Visit note: youth robotics clubs and outreach days

The clubs want a modular, screwless chassis for a two-wheel teaching robot. Children of about ten build it in one session and take it apart for the next group. Screws get lost and tools get fought over, so everything should go together and come apart with bare hands. Leaders also want to swap either end for one of their own without disturbing the drive.

**Volume and price:** 50 robots a year. It must be a cheap product.

**Targets**
- Fits a storage tray of 270 x 120 x 90 mm, and weighs under 550 g with cells.
- About 0.3 m/s on a level floor, for one hour on a charge.
- Carries 0.2 kg of push-in add-ons at the front.
- Crosses mat edges of 3 mm on smooth indoor floors.
- Survives a child's hand leaning on the open deck or on either end: 50 N.
- Kits travel in parked cars, up to 60 °C.

**What it must take**
- The clubs' encoder gearmotors: gearbox 37.6 x 22.5 x 18.8 mm; shaft 5.4 mm with flats 3.7 mm apart, 9 mm long; motor end 64.5 mm from the shaft; 3 mm holes 17.5 mm apart. They run free at 96 rpm on 4.8 V, and give 0.02 N m running and 0.08 N m stalled (1 A).
- The clubs' controller layout: 54 x 63.5 x 1.6 mm, 3.2 mm holes at 48.6 x 58.1 mm, chips under its middle, power jack facing rearward, motor sockets on the side edges. Programs load by radio.
- Four rechargeable AA cells, 2000 mAh, for which the clubs have chargers.

**Maker:** a small workshop with laser cutter, desktop filament and resin printers, hobby mill, lathe and vacuum former. It buys from sheet-metal, moulding and circuit-board subcontractors and from hobby and bearing dealers.

**Design reasoning**

**1. What the floor and the children ask for**

At 96 rpm, 0.3 m/s needs a wheel of 0.3 x 60 / (π x 96) = 60 mm. I budget 430 g, so the robot weighs 4.2 N, or 6.2 N with add-ons.

- Rolling: I allow 0.5 N of drag with the full payload. That is 0.25 N x 30 mm = 0.008 N m a wheel, against 0.02 N m running.
- A 3 mm edge: half of 6.2 N acts on a lever of √(30² − 27²) = 13.1 mm. That takes 0.041 N m, against 0.08 N m at stall.
- A 50 N hand is eight times the loaded weight, so it sizes the structure.

**2. Three modules, joined by vertical slides**

A one-piece tub would be stiffer, but no end could be swapped. Hooks pushed in lengthwise would take every bump and tug on their springs. I therefore lower each end module over two dovetail rails, which carry fore-and-aft forces directly. The module's top plate rests on the deck and takes downward load, so only lifting reaches a catch.

The rails are 8 mm wide at the root, 12 mm at the tip and 3.5 mm deep, at 26 mm each side of centre. Clearance is 0.2 mm a side and closes to 0.1 mm at the end of the slide, so it moves freely but seats with little rock.

The catch is a leaf in the body's end wall, 1.6 mm thick and 16 mm high, with a finger ring. A hand 50 mm ahead of the axle puts 50 x 50/111 = 23 N up through the front ball. At the leaf's root that gives 23 x 17.8 / (1.6 x 16²/6) = 6 MPa.

**3. Wheels inside the side walls**

Wheels outside the body would fit the 120 mm width. But the tyre would then strike chair legs first, and its plastic shaft is overhung. I put the wheels in slots inside 5 mm side walls, 2.25 mm clear of them. The body is 100 mm wide, or 107.2 mm over its clips.

**4. Three points on the floor, with a fourth in reserve**

Two balls touching the floor would lift the driven tyres on uneven ground. With no front ball, a hard stop would drop the nose. Both ends get a 25.4 mm acetal ball. With the robot level and the balls centred in their seats, the rear one is 0.4 mm above the floor and the front one 4 mm. The battery sits behind the axle and holds the robot on its tyres and rear ball.

Each ball snaps past a spring finger that closes 1.4 mm under it. The finger bends across its printed layers, so it is 32 mm long.

The ball is pushed out through a hole in the module's top. A 10 mm hole would need a pencil. I take a ten-year-old's fingertip as 14 mm wide, so the hole is 16 mm. The rear ball lies deeper, with its top 47.5 − 25.8 = 21.7 mm down, and comes free after another 6.5 mm. The child's finger then reaches in 28 mm, about half its length.

**5. Where four cells fit**

I buy an open holder of 63 x 58 x 16 mm. The free deck ahead of the controller is 38.5 mm long, too short for it to lie flat, and standing there it would reach 45 + 58 = 103 mm. Under the deck there is about 27 mm of height and only 29 mm between the gearboxes. Lying flat in the rear module, it would either lengthen the robot to about 261 mm or cover the hole through which the ball is pushed out. It stands on edge in a rear pocket instead, and its top reaches 79.5 mm. The price is a higher centre of mass. A sprung cheek clicks over its end wall.

It stands 27.7 mm behind the power jack, so the lead has a right-angle plug that projects 14.5 mm.

**6. Motors in cradles, lifted in from below**

With snaps for the gearbox in the body itself, a broken one would cost the whole body. Each motor drops into its own holder, where a latch enters the gearbox's lower 3 mm hole by 0.9 mm. The holder's spine slides up grooves in the end walls. Two clips a side clamp its feet under the side wall.

Pads under the deck bear on the gearboxes, so the wheels' share of a hand's load goes from deck to gearbox to wheel and bypasses the clips. The clips work hardest when something pulls a wheel away from the deck. With the robot held upside down by one wheel, the rear clip takes 6.2 x 66.3/94.8 = 4.3 N.

**7. A controller that tucks and clicks**

The board's front edge goes under a rail, two studs enter its rear holes, and a sprung hook holds each side edge. The deck has a 38 x 46 mm window for the chips, which also lets a finger push the board out.

**8. Cables past a turning tyre**

Each six-core motor cable runs through a fork on the holder and up the front corner of the wheel slot. At the deck its centre is 34.6 mm from the axle, and the tyre ends at 30 mm.

**9. PETG, printed**

At 50 robots a year, moulds for this many shapes would never pay back. Flat laser-cut sheet would need separate joining pieces. PETG keeps its shape at 60 °C, where PLA softens, and it tolerates repeated flexing. The pieces are made like this:

- Central body: upright, so the catch leaves and hook arms bend along their layers. Supports stand under the deck.
- End modules: top face down, with the ball sockets opening upward.
- Holders, a mirrored pair: on their floors.
- Clips: on their sides, solid.
- Wheels: outer face down. The tyre groove has 45° flanks and needs no support.
- Controller: FR4, etched and soldered.
- Bought: gearmotors, balls, 50 x 4 mm nitrile rings as tyres, cell holder with lead, cells, motor cables.

**10. The children's build**

1. Stretch the tyres on, push the wheels onto the motors, drop the motors into their holders and plug in their cables.
2. Slide both holders up into the body and push on four clips.
3. Lower the rear module, then the front one.
4. Load the cells and push their holder into the pocket.
5. Tuck the controller under its rail and press it down.
6. Press in both balls, then plug in the motors and the battery.

For service, the rings release the ends, a firm pull draws off the clips, and once a holder's latch is drawn aside, a finger pushes the motor out through its windows.

**11. Check against the brief**

- Size: met, 244.3 x 107.2 x 79.5 mm in a tray of 270 x 120 x 90 mm.
- Mass under 550 g: budget 430 g, to be weighed. Infill could add some tens of grams.
- Speed: 0.30 m/s running free. The drag allowed above takes off 0.0075/0.08 = 9 %, which leaves about 0.27 m/s with the full payload. To be tested.
- One hour: two motors at about 0.4 A and 0.3 A for the controller make 1.1 A. 2000 mAh then lasts 1.8 h. To be tested.
- 0.2 kg at the front: carried, as it sits 90 mm ahead of the axle and the front ball 111 mm, but with a compromise. Above about 50 g the robot nods 2° and runs on its front ball.
- 3 mm edge: to be tested. Without add-ons the front ball clears it by about 1 mm, less what it sags in its seat, but the rear ball must be drawn up it. With the full payload the front ball must climb it instead.
- 50 N on the deck: to be tested. If the side wall alone held a 39.6 mm strip of the 2.6 mm deck, a load 20 mm off centre would give 50 x 25 / 44.6 = 28 MPa. At the centre slot's edge it would be 44 MPa, close to the strength of PETG. The front wall and the rail share the load. How much they take must be worked out before release; if it is too little, the deck needs ribs.
- 50 N on an end: above the ball, the load goes straight through it to the floor, but the 16 mm hole takes material from the ball's seat and leaves it 2 mm wide at its narrowest. At an outer corner the dovetails must carry part of it. To be tested.
- 60 °C: PETG suits it, but springs under preload may relax. To be tested. The cells' storage limit must be checked as well.
- Bare hands: building needs no tool, but whether a child can push the wheels on is to be tested. Taking apart should need none either: a 14 mm finger passes the 16 mm hole above each ball and reaches far enough to push it right out. Whether children manage the push is to be tested. The catches' rings are only 10 mm inside, so a round 14 mm fingertip sinks 7 − √(7² − 5²) = 2 mm into them. Whether that is enough to draw the catches back is to be tested too; if not, the rings must be wider. The holders' latches offer a fingernail only a 0.8 mm slit. They need a finger tab, which isn't in the model yet.
- Swapping ends with the drive in place: met by the layout, as the motors hang on the central body alone, though the battery must be unplugged to lift off the rear one. Release by hand depends on the rings above.
- The clubs' parts: met as drawn. The cradle is 19.2 mm wide for the 18.8 mm gearbox, the hooks leave 63.9 mm for the 63.5 mm board, and the holder takes four AA cells.
- One session, group after group: not shown. A build by children must be timed, and the wheels' hold tested after repeated fitting, as the shaft crushes ribs in their bores.
- Cheap: not costed. Parts and printing hours must be priced before release.

Trade-offs I accept:

- The USB socket faces the rear module's top plate, so the board must be unclipped for a firmware lead.
- The foot of a 1:12 ramp would need 111/12 = 9 mm under the front ball, which has 4 mm. This robot is for level floors.
- The balls' hold depends on friction. I estimate 4 to 10 N, still to be tested.

design.py (build123d, millimetres) builds the pieces and their assembly, and ends with product, the parts list, where each made piece names the folder of its shop programs. Its other words: bodies: what moves as one, the first standing still; joins: how the copies of a body hold; joints: a tree, each at 0 in the pose drawn; flexible: thin and springy; couples: gears, screws, belts and cables; rolls: how it runs on the floor; cables: drawn only; order: each copy with the way it comes from, and how far; show: about six seconds of the product at work; slack: loose by nature, but captive; along: threaded on before the wire is fixed; carries: the load of its use; yearly: how many are made in a year; spec: the ratings, loads, sizes and flows of such a product; turn: leaves its place by turning; drives: what moves each axis; tools: tool points with their payload. Part 1 of 2:

FILE: design.py
"""Modular XRP body: a printed two-wheel teaching robot that goes together without screws.

x points forward, y to the left, z up; the origin is on the floor under the middle of the axle.
"""

import math

from build123d import *


SLIDE = 0.2  # clearance a side in printed slides
PRESS = 0.06  # what the tyres and plugs are drawn into their seats
LEAD = 0.5  # lead-in chamfers
PRELOAD = 0.2  # springs are drawn so far into what they press on

# Central body
AXLE_Z = 30
BODY_REAR, BODY_FRONT = -40.5, 78
BODY_W = 100
BODY_Z, DECK_Z = 17.5, 45
WALL, DECK = 5, 2.6
UNDER_DECK = DECK_Z - DECK
CENTRE_SLOT_W = 11.6
WHEEL_SLOT_L, WHEEL_SLOT_W = 66.8, 12
INNER_Y = BODY_W / 2 - WALL
RAIL_X, RAIL_W, RAIL_H = 25, 4.5, 4.4
RAIL_L = 2 * (INNER_Y - WHEEL_SLOT_W)
RAIL_GROOVE = 1.9
WINDOW_X, WINDOW_L, WINDOW_W = -4, 38, 46  # room for the parts under the controller, and for a finger that pushes it out
STUD_H = 1.6  # two studs locate the controller's rear holes
HOOK_X, HOOK_T, HOOK_OVER = (-18.5, -14.5), 3, 0.8  # a hook bears on each side edge of the controller; the wheel's rim ends its travel
HOOK_RAMP, HOOK_LEAD = 40, 30  # the ramp presses the board down and lets go to a firm push from below; the lead-in lies above it
ARM_T, ARM_H, ARM_SLIT = 1.8, 11, 0.7  # the hooks' spring arms, rooted in the rear wall
BOARD_PLAY = 0.2  # over the controller, under the rail
TAIL_ROOM, TAIL_DEEP = 1.5, 2  # round and under the servo headers' solder tails
PAD_X, PAD_Y = (-14.5, 24), (WINDOW_W / 2, 32)  # pads under the deck that bear on the gearboxes
DECK_RIB_END = -12  # a rib runs from the rear wall to each pad

# Joint between the body and an end module; x runs outward from the body's end face
DOVETAIL_Y, DOVETAIL_ROOT, DOVETAIL_TIP, DOVETAIL_DEEP = 26, 8, 12, 3.5
SEAT_H, SEAT_TAPER, SEAT_PLAY = 4.5, 2, 0.1  # the rail's foot and the socket's head close to a push fit over the last of the slide, so that a module hardly rocks
LEAF_Y, LEAF_T, LEAF_H, LEAF_GAP = (-10.3, 9.5), 1.6, 16, 0.8  # catch leaf in the end wall, from root to tip
LEAF_TRAVEL = (0.7, 1.9)  # at its middle and its tip; then it lies on the wall behind it
RING_Y, RING_D, RING_T, RING_H, STEM_W = 4.7, 10, 1.5, 6, 3  # a fingertip draws the leaf back by this ring
DETENT_Z, DETENT_W, DETENT_H = 21.6, 4, 1.2
DETENT_ROOM = 0.5  # in the notch under the nose, as both ledges are printed as overhangs

# End modules, in the same frame
TOP_Z = 47.5
OVERLAP = 10
EDGE_R = 2.2
EDGE_CUT = 0.2  # the top face cuts the rounded edges short, as it lies on the printer's bed
CHANNEL_W, CHANNEL_DEEP = 5, 5
REAR_L, REAR_Z = 46.5, 23.8
REAR_CHANNEL_X, REAR_CHANNEL_Y = (5.1, 43.2), 46.6
POCKET_X, POCKET_L, POCKET_W, POCKET_R = 22.5, 25, 70, 5
POCKET_Z, POCKET_CHAMFER = 20, 5
POCKET_WALL = 2.2
GUIDE_TOP, GUIDE_END = 46.5, 13  # two sloping cheeks in the pocket's right end keep the cell holder upright
CATCH_T, CATCH_W, CATCH_OVER, CATCH_HEEL = 1.6, 4, 0.8, 40  # the outer cheek is a spring, whose nub clicks over the holder's end wall
FRONT_L, FRONT_Z, FRONT_STEP = 17.7, 22.6, 5.7
FRONT_CHANNEL_X, FRONT_CHANNEL_L = 11.9, 90

# Casters
LUG_D, LUG_HOLE, LUG_OUT = 30.6, 16, 15.5  # a child's finger pushes the ball out through the hole
SKIRT_Z = 9.2
ARCH_W, ARCH_Z = 14, 25.7
FINGER_W, FINGER_L, SLIT_W = 11, 32, 0.9  # a spring finger at the lug's end keeps the ball in, and the rest of the skirt takes knocks
FINGER_OVER, LIP_H = 1.4, 0.8  # its lip closes so far under the ball
SEAT_D = 20  # the arch leaves this much of the seat whole
BALL_D = 25.4
# The battery keeps the robot on its tyres and rear ball; the front ball rides clear, so that the tyres still drive over a 3 mm edge
REAR_BALL_Z, FRONT_BALL_Z = BALL_D / 2 + 0.4, BALL_D / 2 + 4

# Wheel and tyre
TRACK = 79.5
TYRE_D, TYRE_CORD = 2 * AXLE_Z, 4
RIM_D, RIM_W, RIM_INNER_D = 54.8, 6, 45.6
SPOKES, SPOKE_W, WINDOW_R = 5, 4, 2.2
RIM_CHAMFER = 0.3
HUB_D, HUB_L = 10, 8.4
CRUSH, CRUSH_R, CRUSH_LEAD = 0.1, 0.6, 0.7  # the shaft crushes the bore's ribs so far
CRUSH_BANDS = ((0, 1.8), (6.2, 7.2))  # four short ribs at each end of the bore, so that a hand pushes the wheel on

# Gearmotor, TT size with encoder; its origin is on the output shaft, midway through the gearbox
MOTOR_Y = 23.9
GEARBOX_X, GEARBOX_T, GEARBOX_H, GEARBOX_WALL = (-11.3, 26.3), 18.8, 22.5, 1.2
GEARBOX_R, COLLAR_D, COLLAR_H = 4, 9, 0.4
DIMPLES, DIMPLE_D, DIMPLE_DEEP = ((-8.6, 8.4), (6.5, 9.2)), 1.6, 0.6  # on the outer face, above and below the shaft
SHAFT_D, SHAFT_FLATS, SHAFT_OUT = 5.4, 3.7, 9
MOUNT_X, MOUNT_PITCH, MOUNT_D = 20.5, 17.5, 3
TAB_X, TAB_D, TAB_T = -14.3, 5.4, 3
PEG_D, PEG_L = 4, 2
GEARBOX_EDGE = 0.6
SHROUD_END, CAN_END, COVER_END = 37.8, 46.5, 64.5
SHROUD_SEAM, COVER_SEAM, SEAM_W = 35.9, 50.2, 0.4
CAN_D, CAN_FLATS, BRUSH_CAP_END = 20.2, 15.1, 51.3  # size 130 motor
CAN_WALL, NOSE_D, NOSE_L = 0.6, 6, 1.6
SPINDLE_D = 2  # the rotor's shaft and the gear pin
RUN = 0.1  # play in the gearmotor's plain bearings
ARMATURE_D, ARMATURE_X, COMMUTATOR_D = 12.6, (31, 43), 4
ENCODER_X, ENCODER_T, DISC_X, DISC_D, DISC_T = 53.2, 1.2, 60, 12, 2.5
HALL_Y, HALL_PITCH, HALL_W, HALL_GAP = (-4.3, -2.7), 7, 4, 0.8  # a quarter turn apart, facing the disc's six poles
PH_W, PH_T, PH_L = 13.9, 4.6, 6  # JST PH socket, six ways
PH_X = ENCODER_X + ENCODER_T + PH_T / 2
GEAR_MODULE, GEAR_PIN_X, GEAR_PIN_L, PINION_X = 0.5, 11.25, 18, (16.4, 20.9)
GEAR_LEVELS = (-8.1, -5.2, 3, 5.1, 8.1)  # faces of the gears along their axes
PINION, CROWN = 8, 26  # teeth
STAGES = ((9, 36), (16, 28), (14, 30))  # teeth of the spur pairs, driver first
SHIFT = {8: 0, 9: 0.45, 36: -0.45, 16: 0.3, 28: 0.2, 14: 0.35, 30: 0.15}  # profile shift by teeth
RATIO = CROWN / PINION * math.prod(wheel / pinion for pinion, wheel in STAGES)  # 48.75
MOTOR_RPM = 4680  # free-running at 4.8 V

# Motor holder, left hand, in the robot's frame
FLOOR_Z, FLOOR_INSET = BODY_Z - 2.4, 1
SPINE_T, SPINE_TOP, SPINE_TONGUE = 2.5, 40, 2.5
SPINE_Y = MOTOR_Y - GEARBOX_T / 2 - SLIDE  # the face toward the gearbox
SPINE_WINDOW_X, SPINE_WINDOW_Z = 24.3, (21, 32.8)
FENCE_Y, FENCE_T, FENCE_TOP = MOTOR_Y + GEARBOX_T / 2 + SLIDE, 1.8, 24
LATCH_X, LATCH_NOSE, NOSE_W, NOSE_H = (2, 23), 1.1, 1.6, 2.2
FOOT_Y, FOOT_X = 47.6, (-29, 34)  # inside the wall, the feet keep clear of the tyre
TOE_W, TOE_TOP = 19, BODY_Z + 2
FORK_X, FORK_Y, FORK_Z, FORK_T, FORK_TOP = 43, 40.5, 32, 4, 35
RIB_T, BRACE_T = 1.2, 3.8
PUSH_AT, PUSH_W, PUSH_R = (56.5, 26), 14, 3  # finger hole under the encoder

# Holder clip; its origin is on the wall's outer face, y outward
CLIP_X = (-28.5, 66.3)
CLIP_L, CLIP_T, CLIP_Z, CLIP_TOP = 20, 3.6, 13.5, 21.7
NUB_W, NUB_H = 3, 0.6
CLIP_WEB, PRONG_Z, PRONG_T, PRONG_W, PRONG_L = 1.2, 19.6, 1.6, 7.5, 4.5
JAW_L, JAW_RELIEF = WALL, 0.3  # the jaw ends with the wall, 2.25 from the wheel
BARB_L, BARB_H, BARB_HEEL = 2.2, 0.7, 40  # the heel's slope lets a firm pull draw the clip off

# Controller; its origin is the middle of the board's underside
BOARD_X, BOARD_L, BOARD_W, BOARD_T = -1.3, 54, 63.5, 1.6
BOARD_HOLE, BOARD_INSET = 3.2, 2.7
BOARD_HOLES = [(sx * (BOARD_L / 2 - BOARD_INSET), sy * (BOARD_W / 2 - BOARD_INSET)) for sx in (-1, 1) for sy in (-1, 1)]
PICO_L, PICO_W, PICO_T = 51, 21, 1
USB_X, USB_L, USB_W, USB_H = -26.7, 5.7, 8, 2.4
JACK_AT, JACK_L, JACK_W, JACK_H = (-26, 17.9), 14, 8.2, 11
JACK_AXIS, JACK_MOUTH, JACK_DEEP, BARREL_D, JACK_PIN = 6.5, 6.4, 9.5, 5.5, 2  # DC 5.5 x 2.1
JACK_TABS, JACK_SLOT = (13.2, 7.2), (1, 3)  # centre pin and sleeve behind the mouth, and their slots
CAP_D, CAP_H, CAP_BASE, CAP_BASE_H = 6.3, 8, 6.6, 0.8
CAP_AT = [(12.2, 15.6), (12.2, -15.6)]
MOTOR_SOCKET = (8, 2.9, 4.25)  # JST SH, six ways, at its catalogue size
MOTOR_SOCKET_AT = [(x, side * 29.7) for x in (11, 0.7) for side in (1, -1)]
SENSOR_SOCKET = (6, 2.9, 4.25)  # JST SH, four ways, at its catalogue size
SENSOR_SOCKET_AT = [(24.2, side * y) for side in (1, -1) for y in (15.3, 22.7)]
SOCKET_WALL, SOCKET_FLOOR = 0.5, 1.2
SERVO_PITCH, SERVO_H = 2.54, 8.5  # pin header 1 x 3 for a servo's 2.54 mm plug
SERVO_PIN, SERVO_TAIL, SERVO_HOLE = 0.64, 3, 1
SERVO_AT = [(-8.4, 30.4), (-8.4, -30.4)]

# The holder for four AA cells, which stands on edge in the pocket, and the leads
CELL_D, CELL_L, BUTTON_D, BUTTON_H = 14.5, 50.5, 5.5, 1  # IEC HR6 at its largest
CELLS, CELL_PITCH = 4, 15
TRAY_T, TRAY_W, TRAY_H, TRAY_WALL, TRAY_R = 16, 63, 58, 1.5, 1
DIVIDER_T, DIVIDER_H, GRIP_L, GRIP_DEEP = 1, 3, 18, 7  # ribs between the cells, and finger cut-outs in the sides
CONTACT_T, CONTACT_W, SPRING_D, EYELET_D = 0.4, 8, (7, 4), 2
TRAY_Z = POCKET_Z + TRAY_W / 2 - (POCKET_W / 2 - POCKET_CHAMFER)  # its ends stand on the floor's chamfers
TERMINAL_Y, TERMINAL_Z = TRAY_W / 2 - TRAY_WALL - EYELET_D, TRAY_H - TRAY_WALL - EYELET_D
CELL_X = TRAY_T / 2 - TRAY_WALL - CELL_D / 2  # the cells' axes, from the holder's middle
CELL_PLACES = [((n - (CELLS - 1) / 2) * CELL_PITCH, 1 if n % 2 else -1) for n in range(CELLS)]  # y, and whether plus is up
PLUG_D, PLUG_L, PLUG_GAP = 9, 14, 0.5  # right-angle plug, as the cell holder stands close behind the jack
LEG_D, LEG_L, BOOT_L = 8, 26, 10  # its leg, from the barrel's axis to the end of the boot
LEG_X = -PLUG_GAP - PLUG_L + PLUG_D / 2
PLUG_PROUD = 2  # the motor cables' plugs stand so far out of their sockets
CORE_D, CABLE_D, LEAD_D = 0.7, 2.2, 1.2  # a motor core, six of them together, and a battery wire
PH_PITCH, SH_PITCH = 2, 1

REAR_END = Location((BODY_REAR, 0, 0), (0, 0, 180))
FRONT_END = Location((BODY_FRONT, 0, 0))
SIDES = (1, -1)


def block(x, y, z, mode=Mode.ADD):
    """A box between two values on each axis, in the open builder."""
    with Locations((sum(x) / 2, sum(y) / 2, sum(z) / 2)):
        Box(abs(x[1] - x[0]), abs(y[1] - y[0]), abs(z[1] - z[0]), mode=mode)


def both(width):
    """The two ends of a width that is centred on zero."""
    return -width / 2, width / 2


def rod_x(d, x, at=(0, 0), mode=Mode.ADD):
    """A cylinder along x between two values, through (y, z)."""
    with Locations((sum(x) / 2, *at)):
        Cylinder(d / 2, abs(x[1] - x[0]), rotation=(0, 90, 0), mode=mode)


def rod_y(d, y, at=(0, 0), mode=Mode.ADD):
    """A cylinder along y between two values, through (x, z)."""
    with Locations((at[0], sum(y) / 2, at[1])):
        Cylinder(d / 2, abs(y[1] - y[0]), rotation=(90, 0, 0), mode=mode)


def across(y):
    """The x-z plane at y; a sketch on it extrudes toward -y."""
    return Plane.XZ.offset(-y)


def outline(plane, *points):
    """A polygon on a plane."""
    with BuildSketch(plane) as sketch:
        with BuildLine():
            Polyline(*points, close=True)
        make_face()
    return sketch.sketch


def flatted(plane, d, flats):
    """A circle with two flats, which lie across the plane's x."""
    with BuildSketch(plane) as sketch:
        Circle(d / 2)
        Rectangle(flats, d, mode=Mode.INTERSECT)
    return sketch.sketch


def dovetail(y, z, grow=0):
    """The section of an end rail at height z, grown for its socket or shrunk for its lead-in."""
    flare = (DOVETAIL_TIP - DOVETAIL_ROOT) / 2 / DOVETAIL_DEEP
    root, deep = DOVETAIL_ROOT / 2 + grow * math.hypot(1, flare), DOVETAIL_DEEP + grow
    tip = root + flare * deep
    return outline(Plane.XY.offset(z), (0, y - root), (deep, y - tip), (deep, y + tip), (0, y + root))


def detent(grow=0, room=0):
    """The catch's nose, with a 20 degree ramp on top and a square ledge underneath; grown, it is the module's notch."""
    out, low = DETENT_H + grow, DETENT_Z - room
    return outline(across(LEAF_Y[1] + 2 * grow), (0, low), (out, low), (out, DETENT_Z + 1 + grow), (0, DETENT_Z + 1 + grow + out / math.tan(math.radians(20))))


def make_central_body():
    with BuildPart() as rails:
        for y in (DOVETAIL_Y, -DOVETAIL_Y):
            sections = ((BODY_Z, SLIDE - SEAT_PLAY), (BODY_Z + SEAT_H, SLIDE - SEAT_PLAY), (BODY_Z + SEAT_H + SEAT_TAPER, 0), (DECK_Z - SEAT_TAPER, 0), (DECK_Z - 2 * SLIDE, -LEAD))
            loft([dovetail(y, z, grow) for z, grow in sections], ruled=True)
    with BuildPart() as leaf:
        block((-LEAF_T, 0), LEAF_Y, (BODY_Z, BODY_Z + LEAF_H))
        extrude(detent(), amount=DETENT_W, dir=(0, -1, 0))
        reach = WALL + LEAF_GAP + RING_T + RING_D / 2
        with BuildSketch(Plane.XY.offset(BODY_Z)):
            with Locations((-reach, RING_Y)):
                Circle(RING_D / 2 + RING_T)
                Rectangle(reach, STEM_W, align=(Align.MIN, Align.CENTER))
                Circle(RING_D / 2, mode=Mode.SUBTRACT)
        extrude(amount=RING_H)
    with BuildPart() as reliefs:
        root, end, eaves = LEAF_Y[0], LEAF_Y[1] + LEAF_GAP, BODY_Z + LEAF_H + LEAF_GAP
        shallow, deep = (LEAF_T + travel for travel in LEAF_TRAVEL)
        extrude(outline(across(end), (0, BODY_Z), (-deep, BODY_Z), (-deep, eaves), (0, eaves + deep)), amount=end - root, dir=(0, -1, 0))
        backing = outline(Plane.XY.offset(BODY_Z), (0, root), (-shallow, root), (-shallow, 0), (-deep, end), (0, end))
        extrude(backing, amount=DECK_Z - BODY_Z, dir=(0, 0, 1), mode=Mode.INTERSECT)
        block((-WALL, 0), [RING_Y + edge for edge in both(STEM_W + 2 * LEAF_GAP)], (BODY_Z, BODY_Z + RING_H + LEAF_GAP))
        for side in SIDES:  # grooves for the motor holders
            near, far = side * (SPINE_Y - SPINE_T - SLIDE), side * (SPINE_Y + SLIDE)
            roof = ((near + far) / 2, SPINE_TOP + 2)
            groove = outline(Plane.YZ.offset(-WALL), (near - side * LEAD, BODY_Z), (far + side * LEAD, BODY_Z), (far, BODY_Z + LEAD), (far, SPINE_TOP + LEAD), roof, (near, SPINE_TOP + LEAD), (near, BODY_Z + LEAD))
            extrude(groove, amount=SPINE_TONGUE, dir=(1, 0, 0))
    with BuildPart() as body:
        inside = (BODY_REAR + WALL, BODY_FRONT - WALL)
        block((BODY_REAR, BODY_FRONT), both(BODY_W), (BODY_Z, DECK_Z))
        block(inside, both(2 * INNER_Y), (BODY_Z, UNDER_DECK), Mode.SUBTRACT)
        with BuildSketch(Plane.XY.offset(DECK_Z)):
            with Locations((sum(inside) / 2, 0)):
                Rectangle(inside[1] - inside[0], CENTRE_SLOT_W)
            with GridLocations(0, 2 * INNER_Y - WHEEL_SLOT_W, 1, 2):
                Rectangle(WHEEL_SLOT_L, WHEEL_SLOT_W)
            with Locations((WINDOW_X, 0)):
                RectangleRounded(WINDOW_L, WINDOW_W, 3)
        extrude(amount=-DECK, mode=Mode.SUBTRACT)
        # The controller tucks under the rail, drops over two studs and clicks under two hooks
        back, front, top = RAIL_X + RAIL_GROOVE, RAIL_X + RAIL_W, DECK_Z + RAIL_H
        lip = DECK_Z + BOARD_T + BOARD_X + BOARD_L / 2 - RAIL_X + BOARD_PLAY  # the 45 degree lip lies over the board's front edge
        rail = outline(across(0), (back, DECK_Z), (front, DECK_Z), (front, top), (RAIL_X, top), (RAIL_X, lip), (back, lip - RAIL_GROOVE))
        extrude(rail, amount=RAIL_L / 2, both=True)
        with BuildSketch(Plane.XY.offset(DECK_Z)):
            with Locations(*[(BOARD_X + x, y) for x, y in BOARD_HOLES if x < 0]):
                Circle(BOARD_HOLE / 2 - SLIDE)
        extrude(amount=STUD_H)
        chamfer(body.edges(Select.LAST).filter_by(GeomType.CIRCLE).group_by(Axis.Z)[-1], 0.3)
        edge, low = INNER_Y - WHEEL_SLOT_W, DECK_Z - ARM_H
        slit = edge - ARM_T - ARM_SLIT
        face, tip = BOARD_W / 2 + SLIDE, BOARD_W / 2 - HOOK_OVER
        ramp, lead = (1 / math.tan(math.radians(angle)) for angle in (HOOK_RAMP, HOOK_LEAD))
        point = DECK_Z + BOARD_T + (HOOK_OVER - PRELOAD) * ramp
        heel, crest = face + HOOK_T, point + (face - tip) * lead
        hook = ((edge - ARM_T, DECK_Z - HOOK_T), (edge, DECK_Z - HOOK_T), (heel, DECK_Z), (heel, crest), (face, crest), (tip, point), (face, point - (face - tip) * ramp), (face, DECK_Z), (edge - ARM_T, DECK_Z))
        for side, (header_x, header_y) in zip(SIDES, SERVO_AT):
            block(PAD_X, [side * y for y in PAD_Y], (AXLE_Z + GEARBOX_H / 2, UNDER_DECK))
            block((inside[0], DECK_RIB_END), (side * PAD_Y[0], side * slit), (low, UNDER_DECK))
            block((inside[0], HOOK_X[1] + ARM_SLIT), (side * slit, side * edge), (low, DECK_Z), Mode.SUBTRACT)
            block((HOOK_X[1], BOARD_X + header_x + SERVO_PITCH + TAIL_ROOM), (header_y - side * TAIL_ROOM, side * edge), (DECK_Z - TAIL_DEEP, DECK_Z), Mode.SUBTRACT)
            block((inside[0], HOOK_X[1]), (side * (edge - ARM_T), side * edge), (low, DECK_Z))
            extrude(outline(Plane.YZ.offset(HOOK_X[0]), *[(side * y, z) for y, z in hook]), amount=HOOK_X[1] - HOOK_X[0], dir=(1, 0, 0))
        with BuildSketch(Plane.XY.offset(PRONG_Z)):  # slots for the clips' prongs
            with Locations(*[(x, side * (BODY_W - WALL) / 2) for x in CLIP_X for side in SIDES]):
                with GridLocations(CLIP_L - PRONG_W, 0, 2, 1):
                    Rectangle(PRONG_W + 2 * SLIDE, WALL)
        extrude(amount=PRONG_T + 2 * SLIDE, mode=Mode.SUBTRACT)
        with Locations(REAR_END, FRONT_END):
            add(reliefs.part, mode=Mode.SUBTRACT)
            add(leaf.part)
            add(rails.part)
    return body.part


def channel(length):
    """A round-bottomed add-on channel along y, centred on the origin and open at the modules' top."""
    with BuildPart() as groove:
        with BuildSketch(Plane.XZ):
            with Locations((0, TOP_Z)):
                SlotOverall(2 * CHANNEL_DEEP, CHANNEL_W, rotation=90)
        extrude(amount=length / 2, both=True)
    return groove.part


def end_module(shell, length, bottom, ball_z):
    """Gives a module's shell its top plate, dovetail sockets, catch notch and ball caster."""
    bore, skin, throat = BALL_D / 2 + SLIDE, LUG_D / 2, BALL_D / 2 - FINGER_OVER
    lip = ball_z - math.sqrt(bore**2 - throat**2)
    tip, root = min(lip - LIP_H, SKIRT_Z), lip + FINGER_L
    with BuildPart() as socket:
        with Locations((0, 0, ball_z)):
            Sphere(bore)
            Cylinder(bore, ball_z, align=(Align.CENTER, Align.CENTER, Align.MAX))
            Cylinder(LUG_HOLE / 2, TOP_Z, align=(Align.CENTER, Align.CENTER, Align.MIN))
        with Locations((0, 0, SKIRT_Z)):
            Cone(bore + LEAD, bore, LEAD, align=(Align.CENTER, Align.CENTER, Align.MIN))  # lead-in
        block((throat - SLIT_W, LUG_D), both(FINGER_W + 2 * SLIT_W), (SKIRT_Z, root))  # room round the finger
    with BuildPart() as finger:  # long, as it bends across its layers
        flank = outline(Plane.XZ, (throat, root), (skin, root), (skin, SKIRT_Z + LEAD), (skin - SKIRT_Z + tip, tip), (throat + LEAD, tip), (throat, tip + LEAD))
        extrude(flank, amount=FINGER_W / 2, both=True)
        Cylinder(skin, 2 * TOP_Z, mode=Mode.INTERSECT)
        with Locations((0, 0, ball_z)):
            Sphere(bore, mode=Mode.SUBTRACT)
    with BuildPart() as module:
        ball = length + LUG_OUT
        add(shell)
        split(bisect_by=Plane.XY.offset(TOP_Z), keep=Keep.BOTTOM)
        block((-OVERLAP, SLIDE), both(BODY_W), (DECK_Z, TOP_Z))
        block((length - EDGE_R, ball), both(LUG_D), (bottom, TOP_Z))
        with BuildSketch(Plane.XY.offset(SKIRT_Z)):
            with Locations((ball, 0)):
                Circle(LUG_D / 2)
        extrude(amount=TOP_Z - SKIRT_Z)
        with Locations((ball, 0, 0)):
            add(socket.part, mode=Mode.SUBTRACT)
            add(finger.part)
        with BuildSketch(Plane.XZ):
            with Locations((ball, 0)):
                SlotOverall(2 * ARCH_Z, ARCH_W, rotation=90)
        arch = extrude(amount=LUG_D, both=True, mode=Mode.PRIVATE)
        seat = Pos(ball, 0, 0) * Cylinder(SEAT_D / 2, 2 * TOP_Z, mode=Mode.PRIVATE)
        add(arch - seat, mode=Mode.SUBTRACT)
        for y in (DOVETAIL_Y, -DOVETAIL_Y):
            sections = ((BODY_Z, SLIDE + LEAD), (BODY_Z + 1, SLIDE), (DECK_Z - SEAT_H - SEAT_TAPER, SLIDE), (DECK_Z - SEAT_H, SEAT_PLAY), (DECK_Z, SEAT_PLAY))
            loft([dovetail(y, z, grow) for z, grow in sections], ruled=True, mode=Mode.SUBTRACT)
        extrude(detent(SLIDE, DETENT_ROOM), amount=DETENT_W + 4 * SLIDE, dir=(0, -1, 0), mode=Mode.SUBTRACT)
    return module.part


def make_rear_module():
    with BuildPart() as pocket:
        with BuildSketch(Plane.XY.offset(POCKET_Z + POCKET_CHAMFER)) as rim:
            with Locations((POCKET_X, 0)):
                RectangleRounded(POCKET_L, POCKET_W, POCKET_R)
        extrude(amount=TOP_Z - POCKET_Z - POCKET_CHAMFER)
        with BuildSketch(Plane.XY.offset(POCKET_Z)) as floor:
            with Locations((POCKET_X, 0)):
                RectangleRounded(POCKET_L - 2 * POCKET_CHAMFER, POCKET_W - 2 * POCKET_CHAMFER, 0.3)
        loft([floor.sketch, rim.sketch])
    with BuildPart() as shell:
        block((SLIDE, REAR_L), both(BODY_W), (REAR_Z, TOP_Z + EDGE_CUT))
        fillet(shell.edges().group_by(Axis.Z)[-1].sort_by(Axis.X)[1:], EDGE_R)
        with BuildSketch(Plane.XY.offset(BODY_Z)):  # belly under the pocket
            with Locations((SLIDE, 0)):
                Rectangle(POCKET_X + POCKET_L / 2 + POCKET_WALL - SLIDE, POCKET_W + 2 * POCKET_WALL, align=(Align.MIN, Align.CENTER))
            fillet(vertices().group_by(Axis.X)[-1], POCKET_R + POCKET_WALL)
        extrude(amount=REAR_Z - BODY_Z)
        add(pocket.part, mode=Mode.SUBTRACT)
        # The cell holder stands on the pocket's chamfers, between a fixed cheek and a sprung one
        inner, outer = (POCKET_X + x for x in both(TRAY_T + 2 * SLIDE))
        wall, stop, ledge = POCKET_W / 2, TRAY_W / 2 + SLIDE, TRAY_Z + TRAY_WALL
        slope = lambda y: (y, GUIDE_TOP - wall + y)
        left, right = (POCKET_X + x for x in both(POCKET_L))
        extrude(outline(Plane.YZ.offset(left), (GUIDE_END, POCKET_Z), (wall, POCKET_Z), slope(wall), slope(GUIDE_END)), amount=inner - left, dir=(1, 0, 0))
        block((outer - CATCH_OVER - LEAF_GAP, outer + CATCH_T + 2 * CATCH_OVER), (GUIDE_END - LEAF_GAP, stop), (POCKET_Z, POCKET_Z + POCKET_CHAMFER), Mode.SUBTRACT)
        extrude(outline(Plane.YZ.offset(left), (stop, POCKET_Z), (wall, POCKET_Z), slope(wall), slope(stop)), amount=POCKET_L, dir=(1, 0, 0))
        extrude(outline(Plane.YZ.offset(outer), (GUIDE_END, TRAY_Z), (stop, TRAY_Z), slope(stop), slope(GUIDE_END)), amount=CATCH_T, dir=(1, 0, 0))
        rise = math.tan(math.radians(90 - CATCH_HEEL))
        crest, foot = outer - SLIDE - CATCH_OVER, ledge - (SLIDE + PRELOAD) * rise
        peak = foot + (outer - crest) * rise
        nub = outline(across(CELL_PITCH + CATCH_W / 2), (outer, foot), (crest, peak), (outer, peak + 2 * (outer - crest)), (outer + CATCH_T, peak + 2 * (outer - crest)), (outer + CATCH_T, foot))
        extrude(nub, amount=CATCH_W, dir=(0, -1, 0))
        start, end = REAR_CHANNEL_X
        with Locations((end - CHANNEL_W / 2, 0, 0)):
            add(channel(2 * REAR_CHANNEL_Y), mode=Mode.SUBTRACT)
        with Locations(*[Location(((start + end) / 2, y, 0), (0, 0, 90)) for y in both(2 * REAR_CHANNEL_Y - CHANNEL_W)]):
            add(channel(end - start), mode=Mode.SUBTRACT)
    return end_module(shell.part, REAR_L, REAR_Z, REAR_BALL_Z)


def make_front_module():
    with BuildPart() as shell:
        block((SLIDE, FRONT_L), both(BODY_W), (FRONT_Z, TOP_Z + EDGE_CUT))
        fillet(shell.edges().filter_by(Axis.Y).group_by(Axis.X)[-1], EDGE_R)
        block((SLIDE, FRONT_STEP), both(BODY_W), (BODY_Z, FRONT_Z))
        with Locations((FRONT_CHANNEL_X, 0, 0)):
            add(channel(FRONT_CHANNEL_L), mode=Mode.SUBTRACT)
    return end_module(shell.part, FRONT_L, FRONT_Z, FRONT_BALL_Z)


def make_left_holder():
    """A cradle that the gearmotor drops into, on a spine whose ends slide up the body's grooves."""
    bed, back = AXLE_Z - GEARBOX_H / 2 - SLIDE, SPINE_Y - SPINE_T
    fence = (FENCE_Y, FENCE_Y + FENCE_T)
    ends = (BODY_REAR + WALL - SPINE_TONGUE + SLIDE, BODY_FRONT - WALL + SPINE_TONGUE - SLIDE)
    saddle = (SHROUD_END + SLIDE, CAN_END - SLIDE)
    with BuildPart() as holder:
        block(ends, (back, SPINE_Y), (FLOOR_Z, SPINE_TOP))
        chamfer(holder.edges().group_by(Axis.Z)[-1], LEAD)
        # The floor stops against the lower edges of the body's walls
        floor = (BODY_REAR + FLOOR_INSET, BODY_FRONT - FLOOR_INSET)
        block(floor, (back, fence[1]), (FLOOR_Z, BODY_Z))
        for foot in ((floor[0], FOOT_X[0]), (FOOT_X[1], floor[1])):
            block(foot, (fence[1], FOOT_Y), (FLOOR_Z, BODY_Z))
        brace = BODY_REAR + WALL + SLIDE  # stiffens the narrow rear foot
        block((brace, brace + BRACE_T), (SPINE_Y, INNER_Y - SLIDE), (BODY_Z, FENCE_TOP))
        # Each foot has a toe round the wall's lower edge, which brings a hard pull to the root of the clip's jaw
        near, far = BODY_W / 2 + SLIDE, BODY_W / 2 + CLIP_T - CLIP_WEB - SLIDE
        for x in CLIP_X:  # the rear one runs on under the wall, beside the wheel
            toe = outline(Plane.YZ.offset(x - TOE_W / 2), (INNER_Y, FLOOR_Z), (far - LEAD, FLOOR_Z), (far, FLOOR_Z + LEAD), (far, TOE_TOP - SLIDE), (far - SLIDE, TOE_TOP), (near + SLIDE, TOE_TOP), (near, TOE_TOP - LEAD), (near, BODY_Z), (INNER_Y, BODY_Z))
            extrude(toe, amount=TOE_W, dir=(1, 0, 0))
        for x in [clip + end for clip in CLIP_X for end in both(CLIP_L - PRONG_W)]:  # notches for the clips' barbs
            extrude(barb(Plane.YZ.offset(x), BODY_W / 2, SLIDE / 2), amount=PRONG_W / 2 + SLIDE, both=True, mode=Mode.SUBTRACT)
        # Bed, fence and end stop of the gearbox
        stop = GEARBOX_X[0] - SLIDE
        block((stop, GEARBOX_X[1]), (SPINE_Y, FENCE_Y), (BODY_Z, bed))
        block((stop - FENCE_T, LATCH_X[1]), fence, (BODY_Z, FENCE_TOP))
        block((stop - FENCE_T, stop), (SPINE_Y, FENCE_Y), (BODY_Z, FENCE_TOP))
        # The fence's front end is cut free as a latch, whose nose clicks into the gearbox's lower hole
        block((LATCH_X[0], LATCH_X[1] + LEAF_GAP), (FENCE_Y - LEAF_GAP, FENCE_Y), (FLOOR_Z, FENCE_TOP), Mode.SUBTRACT)
        block((LATCH_X[1], LATCH_X[1] + LEAF_GAP), fence, (FLOOR_Z, FENCE_TOP), Mode.SUBTRACT)
        low, tip = AXLE_Z - MOUNT_PITCH / 2 - NOSE_H / 2, FENCE_Y - LATCH_NOSE  # a ramp on top, and a steep catch below
        nose = outline(Plane.YZ.offset(MOUNT_X), (FENCE_Y, low), (tip, low + SLIDE), (tip, low + LEAD), (FENCE_Y, low + NOSE_H))
        extrude(nose, amount=NOSE_W / 2, both=True)
        # Rib with a groove for the gearbox's peg
        block((GEAR_PIN_X - PEG_D, GEAR_PIN_X + PEG_D), (back - RIB_T, back), (FLOOR_Z, SPINE_TOP - LEAD))
        with BuildSketch(across(SPINE_Y)):
            with Locations((GEAR_PIN_X, SPINE_TOP)):
                SlotCenterToCenter(2 * (SPINE_TOP - AXLE_Z), PEG_D + 2 * SLIDE, rotation=90)
        extrude(amount=PEG_L, mode=Mode.SUBTRACT)
        # Saddle round the motor's can, and the fork that keeps the cable off the tyre
        block(saddle, (SPINE_Y, fence[1]), (BODY_Z, AXLE_Z))
        with BuildSketch(Plane.YZ.offset(saddle[0])):
            with Locations((MOTOR_Y, AXLE_Z)):
                Circle(CAN_D / 2 + SLIDE)
                Rectangle(CAN_FLATS + 2 * SLIDE, 2 * CAN_D, mode=Mode.INTERSECT)
        extrude(amount=saddle[1] - saddle[0], mode=Mode.SUBTRACT)
        fork = (FORK_X - FORK_T / 2, FORK_X + FORK_T / 2)
        block(fork, (fence[1], INNER_Y - SLIDE), (BODY_Z, FORK_TOP))
        with BuildSketch(Plane.YZ.offset(fork[0])):
            with Locations((FORK_Y, FORK_TOP)):
                SlotCenterToCenter(2 * (FORK_TOP - FORK_Z + LEAD), CABLE_D + 4 * SLIDE, rotation=90)
        extrude(amount=FORK_T, mode=Mode.SUBTRACT)
        # Windows to push the motor out by
        for x in ((SPINE_WINDOW_X, saddle[0]), (saddle[1], COVER_END)):
            block(x, (back, SPINE_Y), SPINE_WINDOW_Z, Mode.SUBTRACT)
        with BuildSketch(Plane.XY.offset(BODY_Z)):
            with Locations(PUSH_AT):
                RectangleRounded(PUSH_W, PUSH_W, PUSH_R)
        extrude(amount=FLOOR_Z - BODY_Z, mode=Mode.SUBTRACT)
    return holder.part


def make_right_holder():
    with BuildPart() as holder:
        add(mirror(make_left_holder(), about=Plane.XZ, mode=Mode.PRIVATE))
    return holder.part


def barb(plane, wall, grow=0):
    """The barb on a clip's jaw, for a wall whose outer face is at y = wall; grown, it is the notch in the holder's foot."""
    tip, high = wall - JAW_L - grow, BARB_H + 2 * grow
    heel = wall - JAW_L + BARB_L + grow
    crest = heel - high / math.tan(math.radians(BARB_HEEL))
    return outline(plane, (tip, FLOOR_Z), (heel, FLOOR_Z), (crest, FLOOR_Z + high), (crest - 0.3 - 4 * grow, FLOOR_Z + high))


def make_holder_clip():
    jaw = FLOOR_Z - JAW_RELIEF
    with BuildPart() as clip:
        with BuildSketch(Plane.YZ.offset(-CLIP_L / 2)):
            with Locations((0, CLIP_Z)):
                Rectangle(CLIP_T, CLIP_TOP - CLIP_Z, align=Align.MIN)
            chamfer(vertices().group_by(Axis.X)[-1].sort_by(Axis.Y)[-1], 0.3)
            with Locations((0, jaw)):
                Rectangle(CLIP_T - CLIP_WEB, TOE_TOP - jaw, align=Align.MIN, mode=Mode.SUBTRACT)
            fillet(vertices().group_by(Axis.X)[1], 0.5)
            pad = FOOT_Y - BODY_W / 2  # the jaw passes under the holder's foot, and bears on it with its tip only
            Polygon((-JAW_L, CLIP_Z), (0, CLIP_Z), (0, jaw), (pad + LEAD, jaw), (pad, FLOOR_Z), (-JAW_L, FLOOR_Z), align=None)
            with Locations((-PRONG_L, PRONG_Z)):  # the prongs lie in the wall's slots
                Rectangle(PRONG_L, PRONG_T, align=Align.MIN)
            chamfer(vertices().filter_by_position(Axis.Y, PRONG_Z, CLIP_TOP).group_by(Axis.X)[0], LEAD)
        extrude(amount=CLIP_L)
        gap = CLIP_L / 2 - PRONG_W
        extrude(outline(Plane.XY.offset(PRONG_Z), (-gap, 0), (gap, 0), (gap + PRONG_L, -PRONG_L), (-gap - PRONG_L, -PRONG_L)), amount=PRONG_T, dir=(0, 0, 1), mode=Mode.SUBTRACT)
        for x in both(CLIP_L - PRONG_W):  # a barb under each prong
            extrude(barb(Plane.YZ.offset(x), 0), amount=PRONG_W / 2, both=True)
        for end in SIDES:  # nubs that butt against the wall
            edge = end * CLIP_L / 2
            root = outline(across(0), (edge, CLIP_TOP - 1), (edge, CLIP_TOP + NUB_H), (edge - end * (NUB_W - NUB_H), CLIP_TOP + NUB_H), (edge - end * (NUB_W + 1), CLIP_TOP - 1))
            extrude(root, amount=CLIP_T - CLIP_WEB, dir=(0, 1, -NUB_H / (CLIP_T - CLIP_WEB)))
    return clip.part


def make_wheel():
    """Its axis is z, with the outer face on z = 0 and the hub toward the gearbox."""
    root, mid = (TYRE_D + PRESS) / 2 - TYRE_CORD, RIM_W / 2
    flat = TYRE_CORD / 2 * math.tan(math.radians(22.5))  # a 45 degree groove that touches the cord three times
    lip = flat + RIM_D / 2 - root
    with BuildPart() as wheel:
        rim = outline(Plane.XZ, (0, 0), (RIM_D / 2, 0), (RIM_D / 2, mid - lip), (root, mid - flat), (root, mid + flat), (RIM_D / 2, mid + lip), (RIM_D / 2, RIM_W), (HUB_D / 2, RIM_W), (HUB_D / 2, HUB_L), (0, HUB_L))
        revolve(rim, Axis.Z)
        chamfer([e for e in wheel.edges().filter_by(GeomType.CIRCLE).group_by(SortBy.RADIUS)[-1] if abs(e.arc_center.Z - mid) > lip + RIM_CHAMFER], RIM_CHAMFER)
        with BuildSketch() as windows:
            Circle(RIM_INNER_D / 2)
            Circle(HUB_D / 2 + 1, mode=Mode.SUBTRACT)
            with PolarLocations(RIM_D / 4, SPOKES, start_angle=-90):
                Rectangle(RIM_D / 2, SPOKE_W, mode=Mode.SUBTRACT)
            fillet([v for v in windows.vertices() if math.hypot(v.X, v.Y) > HUB_D], WINDOW_R)
            fillet([v for v in windows.vertices() if math.hypot(v.X, v.Y) < HUB_D], 1)
        extrude(amount=RIM_W, mode=Mode.SUBTRACT)
        extrude(flatted(Plane.XY, SHAFT_D + SLIDE, SHAFT_FLATS + SLIDE), amount=HUB_L, mode=Mode.SUBTRACT)  # TT motor shaft
        chamfer(wheel.faces().sort_by(Axis.Z)[-1].inner_wires()[0].edges(), LEAD)
        back = 2 * (CRUSH_R - CRUSH)
        ribs = [(x, 0) for x in both(SHAFT_FLATS + back)] + [(0, y) for y in both(SHAFT_D + back)]
        for low, high in CRUSH_BANDS:
            with Locations(*[(x, y, low) for x, y in ribs]):
                Cylinder(CRUSH_R, high - low, align=(Align.CENTER, Align.CENTER, Align.MIN))
            with Locations(*[(x, y, high) for x, y in ribs]):
                Cone(CRUSH_R, SLIDE, CRUSH_LEAD, align=(Align.CENTER, Align.CENTER, Align.MIN))  # lead-in
    return wheel.part


def make_tyre():
    with BuildPart() as tyre:
        Torus((TYRE_D - TYRE_CORD) / 2, TYRE_CORD / 2)
    return tyre.part


def make_ball():
    with BuildPart() as ball:
        Sphere(BALL_D / 2)
    return ball.part


# The gearmotor is bought whole: x runs toward the motor, y along the output shaft toward the wheel


def gear(plane, teeth, turn=0):
    """An involute gear's outline with 20 degree flanks; a tooth points along the plane's x, turned by turn degrees."""
    pressure, shift = math.radians(20), SHIFT[teeth]
    pitch = GEAR_MODULE * teeth / 2
    base, root, tip = pitch * math.cos(pressure), pitch + GEAR_MODULE * (shift - 1.25), pitch + GEAR_MODULE * (shift + 0.9)
    involute = lambda angle: math.tan(angle) - angle
    half = lambda r: (math.pi / 2 + 2 * shift * math.tan(pressure) - 0.12) / teeth + involute(pressure) - involute(math.acos(min(base / r, 1)))
    point = lambda r, side: (r * math.cos(half(r)), side * r * math.sin(half(r)))
    foot = max(base, root)
    with BuildSketch() as tooth:
        with BuildLine():
            for side in SIDES:
                ThreePointArc(*[point(r, side) for r in (foot, (foot + tip) / 2, tip)])
            Line(point(tip, -1), point(tip, 1))
            Polyline(point(foot, -1), point(root - 0.2, -1), point(root - 0.2, 1), point(foot, 1))
        make_face()
    with BuildSketch(plane) as sketch:
        Circle(root)
        with PolarLocations(0, teeth, start_angle=turn):
            add(tooth.sketch)
    return sketch.sketch


def shroud(x):
    """The section of the red shroud and cover round the motor."""
    return flatted(Plane.YZ.offset(x), GEARBOX_H, GEARBOX_T)


def seam(x):
    """The fine groove round the shroud or cover at x."""
    with BuildSketch(Plane.YZ.offset(x)) as ring:
        Circle(GEARBOX_H)
        add(flatted(Plane.XY, GEARBOX_H - SEAM_W, GEARBOX_T - SEAM_W), mode=Mode.SUBTRACT)
    return extrude(ring.sketch, amount=SEAM_W / 2, both=True, mode=Mode.PRIVATE)


def can_section(x, wall=0):
    return flatted(Plane.YZ.offset(x), CAN_D - 2 * wall, CAN_FLATS - 2 * wall)


def gearbox_half(side):
    """The inner (-1) or outer (1) half of the gearbox's case."""
    length, middle = GEARBOX_X[1] - GEARBOX_X[0], sum(GEARBOX_X) / 2
    holes = [(MOUNT_X, z) for z in both(MOUNT_PITCH)]
    with BuildPart() as case:
        with BuildSketch(Plane.XZ):
            with Locations((middle, 0)):
                Rectangle(length, GEARBOX_H)
            fillet(vertices().group_by(Axis.X)[0], GEARBOX_R)
        extrude(amount=GEARBOX_T / 2, both=True)
        fillet([e for e in case.edges() if abs(e.center().Y) > GEARBOX_T / 4 and e.center().X < GEARBOX_X[1] - 1], GEARBOX_EDGE)
        with BuildSketch(Plane.XZ):
            with Locations((middle, 0)):
                RectangleRounded(length - 2 * GEARBOX_WALL, GEARBOX_H - 2 * GEARBOX_WALL, GEARBOX_R - GEARBOX_WALL)
            with Locations(*holes):
                Circle(MOUNT_D / 2 + 0.9, mode=Mode.SUBTRACT)
        extrude(amount=GEARBOX_T / 2 - GEARBOX_WALL, both=True, mode=Mode.SUBTRACT)
        extrude(shroud(GEARBOX_X[1]), amount=SHROUD_END - GEARBOX_X[1])
        add(seam(SHROUD_SEAM), mode=Mode.SUBTRACT)
        extrude(can_section(GEARBOX_X[1]), amount=SHROUD_END - GEARBOX_X[1], mode=Mode.SUBTRACT)
        rod_x(NOSE_D, (GEARBOX_X[1] - GEARBOX_WALL, GEARBOX_X[1]), mode=Mode.SUBTRACT)  # for the motor's nose
        block((TAB_X, GEARBOX_X[0]), both(TAB_T), both(TAB_D))
        rod_y(TAB_D, both(TAB_T), (TAB_X, 0))
        rod_y(COLLAR_D, (GEARBOX_T / 2, GEARBOX_T / 2 + COLLAR_H))  # collar of the output bearing
        rod_y(PEG_D, (-GEARBOX_T / 2 - PEG_L, -GEARBOX_T / 2), (GEAR_PIN_X, 0))
        for at in (*holes, (TAB_X, 0)):
            rod_y(MOUNT_D, both(GEARBOX_T), at, Mode.SUBTRACT)
        rod_y(SHAFT_D + RUN, both(2 * GEARBOX_T), mode=Mode.SUBTRACT)
        rod_y(SPINDLE_D, both(GEAR_PIN_L), (GEAR_PIN_X, 0), Mode.SUBTRACT)
        for at in [(x, up * z) for x, z in DIMPLES for up in SIDES]:
            rod_y(DIMPLE_D, (GEARBOX_T / 2 - DIMPLE_DEEP, GEARBOX_T / 2), at, Mode.SUBTRACT)
        split(bisect_by=Plane.XZ, keep=Keep.BOTTOM if side > 0 else Keep.TOP)
    return case.part


def make_gearbox_base():
    return gearbox_half(-1)


def make_gearbox_lid():
    return gearbox_half(1)


def make_gear_pin():
    with BuildPart() as pin:
        rod_y(SPINDLE_D, both(GEAR_PIN_L))
    return pin.part


def make_crown_gear():
    first, floor = STAGES[0][0], -GEAR_MODULE * (PINION / 2 + 1.4)
    with BuildPart() as crown:
        extrude(gear(across(GEAR_LEVELS[1]), first, 180 + 180 / first), amount=GEAR_LEVELS[1] - GEAR_LEVELS[0])
        rod_y(GEAR_MODULE * (CROWN + 2.5), (GEAR_LEVELS[1], floor))
        rod_y(3.6, (floor, GEAR_LEVELS[2] - RUN))
        with BuildSketch(across(floor)):
            with PolarLocations(GEAR_MODULE * (CROWN + 0.7) / 2, CROWN, start_angle=180 / CROWN):
                Rectangle(1.8 * GEAR_MODULE, 1.5 * GEAR_MODULE)
        extrude(amount=-2.1 * GEAR_MODULE, taper=14)
        rod_y(SPINDLE_D + RUN, both(GEARBOX_T), mode=Mode.SUBTRACT)
    return crown.part


def make_second_gear():
    with BuildPart() as second:
        extrude(gear(across(GEAR_LEVELS[1] - 3 * RUN), STAGES[0][1]), amount=GEAR_LEVELS[1] - GEAR_LEVELS[0] - 3 * RUN)
        rod_y(7.2, (GEAR_LEVELS[0], GEAR_LEVELS[2]))
        extrude(gear(across(GEAR_LEVELS[3] + 2 * RUN), STAGES[1][0]), amount=GEAR_LEVELS[3] - GEAR_LEVELS[2] + 2 * RUN)
        rod_y(SHAFT_D + RUN, both(GEARBOX_T), mode=Mode.SUBTRACT)
    return second.part


def make_third_gear():
    with BuildPart() as third:
        for teeth, low, high in ((STAGES[1][1], *GEAR_LEVELS[2:4]), (STAGES[2][0], *GEAR_LEVELS[3:5])):
            extrude(gear(across(high), teeth, 180 + 180 / teeth), amount=high - low)
        rod_y(SPINDLE_D + RUN, both(GEARBOX_T), mode=Mode.SUBTRACT)
    return third.part


def make_output_shaft():
    tip = GEARBOX_T / 2 + SHAFT_OUT
    with BuildPart() as shaft:
        extrude(flatted(across(tip), SHAFT_D, SHAFT_FLATS), amount=SHAFT_OUT)
        chamfer(shaft.edges().group_by(Axis.Y)[-1], 0.3)
        rod_y(SHAFT_D, (-GEARBOX_T / 2, TRACK / 2 + RIM_W / 2 - HUB_L - MOTOR_Y))  # the wheel's hub stops on this shoulder
        extrude(gear(across(GEAR_LEVELS[4]), STAGES[2][1]), amount=GEAR_LEVELS[4] - GEAR_LEVELS[3] - 3 * RUN)
        rod_y(1.8, (tip - 7, tip), mode=Mode.SUBTRACT)
    return shaft.part


def make_motor_can():
    front = GEARBOX_X[1]
    with BuildPart() as can:
        extrude(can_section(front), amount=CAN_END - front)
        extrude(can_section(front + CAN_WALL, CAN_WALL), amount=CAN_END - front, mode=Mode.SUBTRACT)
        rod_x(NOSE_D, (front - NOSE_L, front))  # nose with the front bush
        with BuildSketch(Plane.YZ.offset(ARMATURE_X[0])):  # two ferrite magnets
            Circle(CAN_D / 2 - 0.5)
            Circle(ARMATURE_D / 2 + 0.4, mode=Mode.SUBTRACT)
            Rectangle(CAN_FLATS - 4, CAN_D, mode=Mode.INTERSECT)
        extrude(amount=ARMATURE_X[1] - ARMATURE_X[0])
        rod_x(SPINDLE_D + RUN, (0, CAN_END), mode=Mode.SUBTRACT)
    return can.part


def make_brush_cap():
    with BuildPart() as cap:
        extrude(can_section(CAN_END), amount=BRUSH_CAP_END - CAN_END)
        extrude(can_section(CAN_END, 1.2), amount=BRUSH_CAP_END - CAN_END - 1, mode=Mode.SUBTRACT)
        rod_x(10, (BRUSH_CAP_END, ENCODER_X))  # rear bush
        for side in SIDES:  # brushes
            block((CAN_END + 1, CAN_END + 3), (side * (COMMUTATOR_D / 2 + RUN / 2), side * (CAN_FLATS / 2 - 1)), both(1.5))
        rod_x(SPINDLE_D + RUN, (CAN_END, ENCODER_X), mode=Mode.SUBTRACT)
    return cap.part


def make_motor_rotor():
    with BuildPart() as rotor:
        with BuildSketch(Plane.YZ.offset(ARMATURE_X[0])):  # three poles
            Circle(ARMATURE_D / 2)
            with PolarLocations(ARMATURE_D / 2, 3):
                Rectangle(6, 2, mode=Mode.SUBTRACT)
        extrude(amount=ARMATURE_X[1] - ARMATURE_X[0])
        rod_x(ARMATURE_D - 3, (ARMATURE_X[0] - 2, ARMATURE_X[1] + 2))  # windings
        rod_x(COMMUTATOR_D, (GEARBOX_X[1] + CAN_WALL + RUN, BRUSH_CAP_END - 1 - RUN))
        rod_x(SPINDLE_D, (PINION_X[0], DISC_X + DISC_T))
    return rotor.part


def make_motor_pinion():
    with BuildPart() as pinion:
        extrude(gear(Plane.YZ.offset(PINION_X[0]), PINION, 180), amount=PINION_X[1] - PINION_X[0])
        rod_x(SPINDLE_D, PINION_X, mode=Mode.SUBTRACT)
    return pinion.part


def make_encoder_disc():
    with BuildPart() as disc:
        rod_x(DISC_D, (DISC_X, DISC_X + DISC_T))
        rod_x(SPINDLE_D, (DISC_X, DISC_X + DISC_T), mode=Mode.SUBTRACT)
    return disc.part


def make_encoder_board():
    face = ENCODER_X + ENCODER_T
    with BuildPart() as board:
        extrude(can_section(ENCODER_X), amount=ENCODER_T)
        rod_x(SPINDLE_D + 2, (ENCODER_X, face), mode=Mode.SUBTRACT)
        for z in both(HALL_PITCH):  # two Hall sensors in quadrature
            block((face, DISC_X - HALL_GAP), HALL_Y, (z - HALL_W / 2, z + HALL_W / 2))
        block((face, face + PH_T), (GEARBOX_T / 2 - PH_L, GEARBOX_T / 2), both(PH_W))
        add(ph_plug(), mode=Mode.SUBTRACT)
    return board.part


def make_encoder_cover():
    with BuildPart() as cover:
        extrude(shroud(CAN_END), amount=COVER_END - CAN_END)
        chamfer(cover.edges().group_by(Axis.X)[-1], LEAD)
        add(seam(COVER_SEAM), mode=Mode.SUBTRACT)
        extrude(can_section(CAN_END), amount=COVER_END - CAN_END - GEARBOX_WALL, mode=Mode.SUBTRACT)
        block((ENCODER_X + ENCODER_T, ENCODER_X + ENCODER_T + PH_T), (0, GEARBOX_T), both(PH_W), Mode.SUBTRACT)
    return cover.part

def ph_plug(grip=0):
    """JST PH, six ways, with its key."""
    with BuildPart() as plug:
        y = (GEARBOX_T / 2 - PH_L + SOCKET_FLOOR, GEARBOX_T / 2 + PLUG_PROUD)
        block((PH_X - PH_T / 2 + SOCKET_WALL, PH_X + PH_T / 2 - SOCKET_WALL), y, both(PH_W - 2 * SOCKET_WALL + grip))
        block((PH_X, PH_X + PH_T / 2), y, both(PH_W / 2))
    return plug.part


def make_motor_plug():
    return ph_plug(PRESS)


# The controller and the parts that stand on it; each part's origin is on the board's top


def make_controller_board():
    with BuildPart() as board:
        with BuildSketch():
            Rectangle(BOARD_L, BOARD_W)
            with Locations(*BOARD_HOLES):
                Circle(BOARD_HOLE / 2, mode=Mode.SUBTRACT)
            with Locations(*[(JACK_AT[0] + x, JACK_AT[1]) for x in JACK_TABS]):
                SlotOverall(JACK_SLOT[1], JACK_SLOT[0], rotation=90, mode=Mode.SUBTRACT)
            with Locations(*SERVO_AT):
                with GridLocations(SERVO_PITCH, 0, 3, 1):
                    Circle(SERVO_HOLE / 2, mode=Mode.SUBTRACT)
        extrude(amount=BOARD_T)
    return board.part


def make_processor_module():
    with BuildPart() as module:
        block(both(PICO_L), both(PICO_W), (0, PICO_T))
    return module.part


def make_usb_socket():
    """Micro-USB B, for loading the firmware; programs go by radio. It faces the rear module's top plate, so the controller is pushed up out of its hooks for a lead."""
    with BuildPart() as usb:
        block((USB_X, USB_X + USB_L), both(USB_W), (PICO_T, PICO_T + USB_H))
        block((USB_X, USB_X + USB_L - 1), both(6.9), (PICO_T + 0.3, PICO_T + USB_H - 0.3), Mode.SUBTRACT)
        block((USB_X + 1, USB_X + USB_L - 1), both(5), (PICO_T + 1.2, PICO_T + 1.8))
    return usb.part


def make_power_jack():
    """Its origin lies under the mouth, which faces -x."""
    with BuildPart() as jack:
        block((0, JACK_L), both(JACK_W), (0, JACK_H))
        chamfer(jack.edges().group_by(Axis.Z)[-1], 0.3)
        rod_x(JACK_MOUTH, (0, 3), (0, JACK_AXIS), Mode.SUBTRACT)
        rod_x(BARREL_D, (3, JACK_DEEP), (0, JACK_AXIS), Mode.SUBTRACT)  # the sleeve's spring grips the barrel here
        rod_x(JACK_PIN, (1, JACK_DEEP), (0, JACK_AXIS))
        for x in JACK_TABS:
            block((x - 0.2, x + 0.2), both(2.4), (-3.5, 0))
    return jack.part


def make_capacitor():
    with BuildPart() as can:
        with Locations((0, 0, CAP_BASE_H)):
            Cylinder(CAP_D / 2, CAP_H - CAP_BASE_H, align=(Align.CENTER, Align.CENTER, Align.MIN))
        fillet(can.edges().group_by(Axis.Z)[-1], 0.3)
    return can.part


def make_capacitor_base():
    with BuildPart() as base:
        block(both(CAP_BASE), both(CAP_BASE), (0, CAP_BASE_H))
    return base.part


def sh_plug(size, grip=0):
    """JST SH plug for a socket of that size, with its two keys."""
    length, width, height = size
    with BuildPart() as plug:
        block(both(length - 4 * SOCKET_WALL), both(width - 2 * SOCKET_WALL + grip), (SOCKET_FLOOR, height + PLUG_PROUD))
        block(both(length - 2 * SOCKET_WALL), (0, width / 2 - SOCKET_WALL), (SOCKET_FLOOR, height + PLUG_PROUD))
    return plug.part


def sh_socket(size):
    length, width, height = size
    with BuildPart() as socket:
        block(both(length), both(width), (0, height))
        add(sh_plug(size), mode=Mode.SUBTRACT)
    return socket.part


def make_motor_socket():
    return sh_socket(MOTOR_SOCKET)


def make_board_plug():
    return sh_plug(MOTOR_SOCKET, PRESS)


def make_sensor_socket():
    return sh_socket(SENSOR_SOCKET)


def make_servo_header():
    with BuildPart() as header:
        block(both(3 * SERVO_PITCH), both(SERVO_PITCH), (0, SERVO_PITCH))
        with BuildSketch(Plane.XY.offset(-SERVO_TAIL)):
            with GridLocations(SERVO_PITCH, 0, 3, 1):
                Rectangle(SERVO_PIN, SERVO_PIN)
        extrude(amount=SERVO_TAIL + SERVO_H)
    return header.part


# The cell holder is bought with its contacts and lead; its origin is the middle of its lower end, and its open side faces -x


def make_cell():
    with BuildPart() as cell:
        Cylinder(CELL_D / 2, CELL_L - BUTTON_H, align=(Align.CENTER, Align.CENTER, Align.MIN))
        fillet(cell.edges().filter_by(GeomType.CIRCLE), LEAD)
        Cylinder(BUTTON_D / 2, CELL_L, align=(Align.CENTER, Align.CENTER, Align.MIN))
    return cell.part


def make_cell_holder():
    mouth, floor, inside = -TRAY_T / 2, TRAY_T / 2 - TRAY_WALL, (TRAY_WALL, TRAY_H - TRAY_WALL)
    with BuildPart() as tray:
        block(both(TRAY_T), both(TRAY_W), (0, TRAY_H))
        fillet(tray.edges().filter_by(Axis.X), TRAY_R)
        block((mouth, floor), both(TRAY_W - 2 * TRAY_WALL), inside, Mode.SUBTRACT)
        for y, _ in CELL_PLACES[1:]:
            block((floor - DIVIDER_H, floor), [y - CELL_PITCH / 2 + edge for edge in both(DIVIDER_T)], inside)
        with BuildSketch(Plane.XZ):
            with Locations((mouth, TRAY_H * 2 / 3)):
                RectangleRounded(2 * GRIP_DEEP, GRIP_L, GRIP_DEEP / 2)
        extrude(amount=TRAY_W / 2, both=True, mode=Mode.SUBTRACT)
        for side in SIDES:  # the two terminals pass through the back
            rod_x(EYELET_D, (floor, TRAY_T / 2), (side * TERMINAL_Y, TERMINAL_Z), Mode.SUBTRACT)
    return tray.part


def make_cell_contacts():
    """A plate for each plus and a conical spring for each minus; three straps put the cells in series, and the two ends are the terminals."""
    ends = {-1: TRAY_WALL, 1: TRAY_H - TRAY_WALL}
    length = ends[1] - ends[-1] - 2 * CONTACT_T - CELL_L + PRELOAD
    x = [CELL_X + edge for edge in both(CONTACT_W)]
    with BuildPart() as contacts:
        for y, way in CELL_PLACES:
            with Locations(Location((CELL_X, y, ends[-way] + way * CONTACT_T), (90 - 90 * way, 0, 0))):
                Cone(SPRING_D[0] / 2, SPRING_D[1] / 2, length, align=(Align.CENTER, Align.CENTER, Align.MIN))
        for y, way in CELL_PLACES[:-1]:
            block(x, (y - CONTACT_W / 2, y + CELL_PITCH + CONTACT_W / 2), (ends[way], ends[way] - way * CONTACT_T))
        for side in SIDES:
            floor, outer = TRAY_T / 2 - TRAY_WALL, TERMINAL_Y + EYELET_D * 0.6
            block((x[0], floor), (side * (CELL_PLACES[-1][0] - CONTACT_W / 2), side * outer), (ends[1] - CONTACT_T, ends[1]))
            block((floor - CONTACT_T, floor), (side * (2 * TERMINAL_Y - outer), side * outer), (TERMINAL_Z - EYELET_D * 0.6, ends[1]))
            rod_x(EYELET_D, (floor, TRAY_T / 2 + CONTACT_T), (side * TERMINAL_Y, TERMINAL_Z))
    return contacts.part
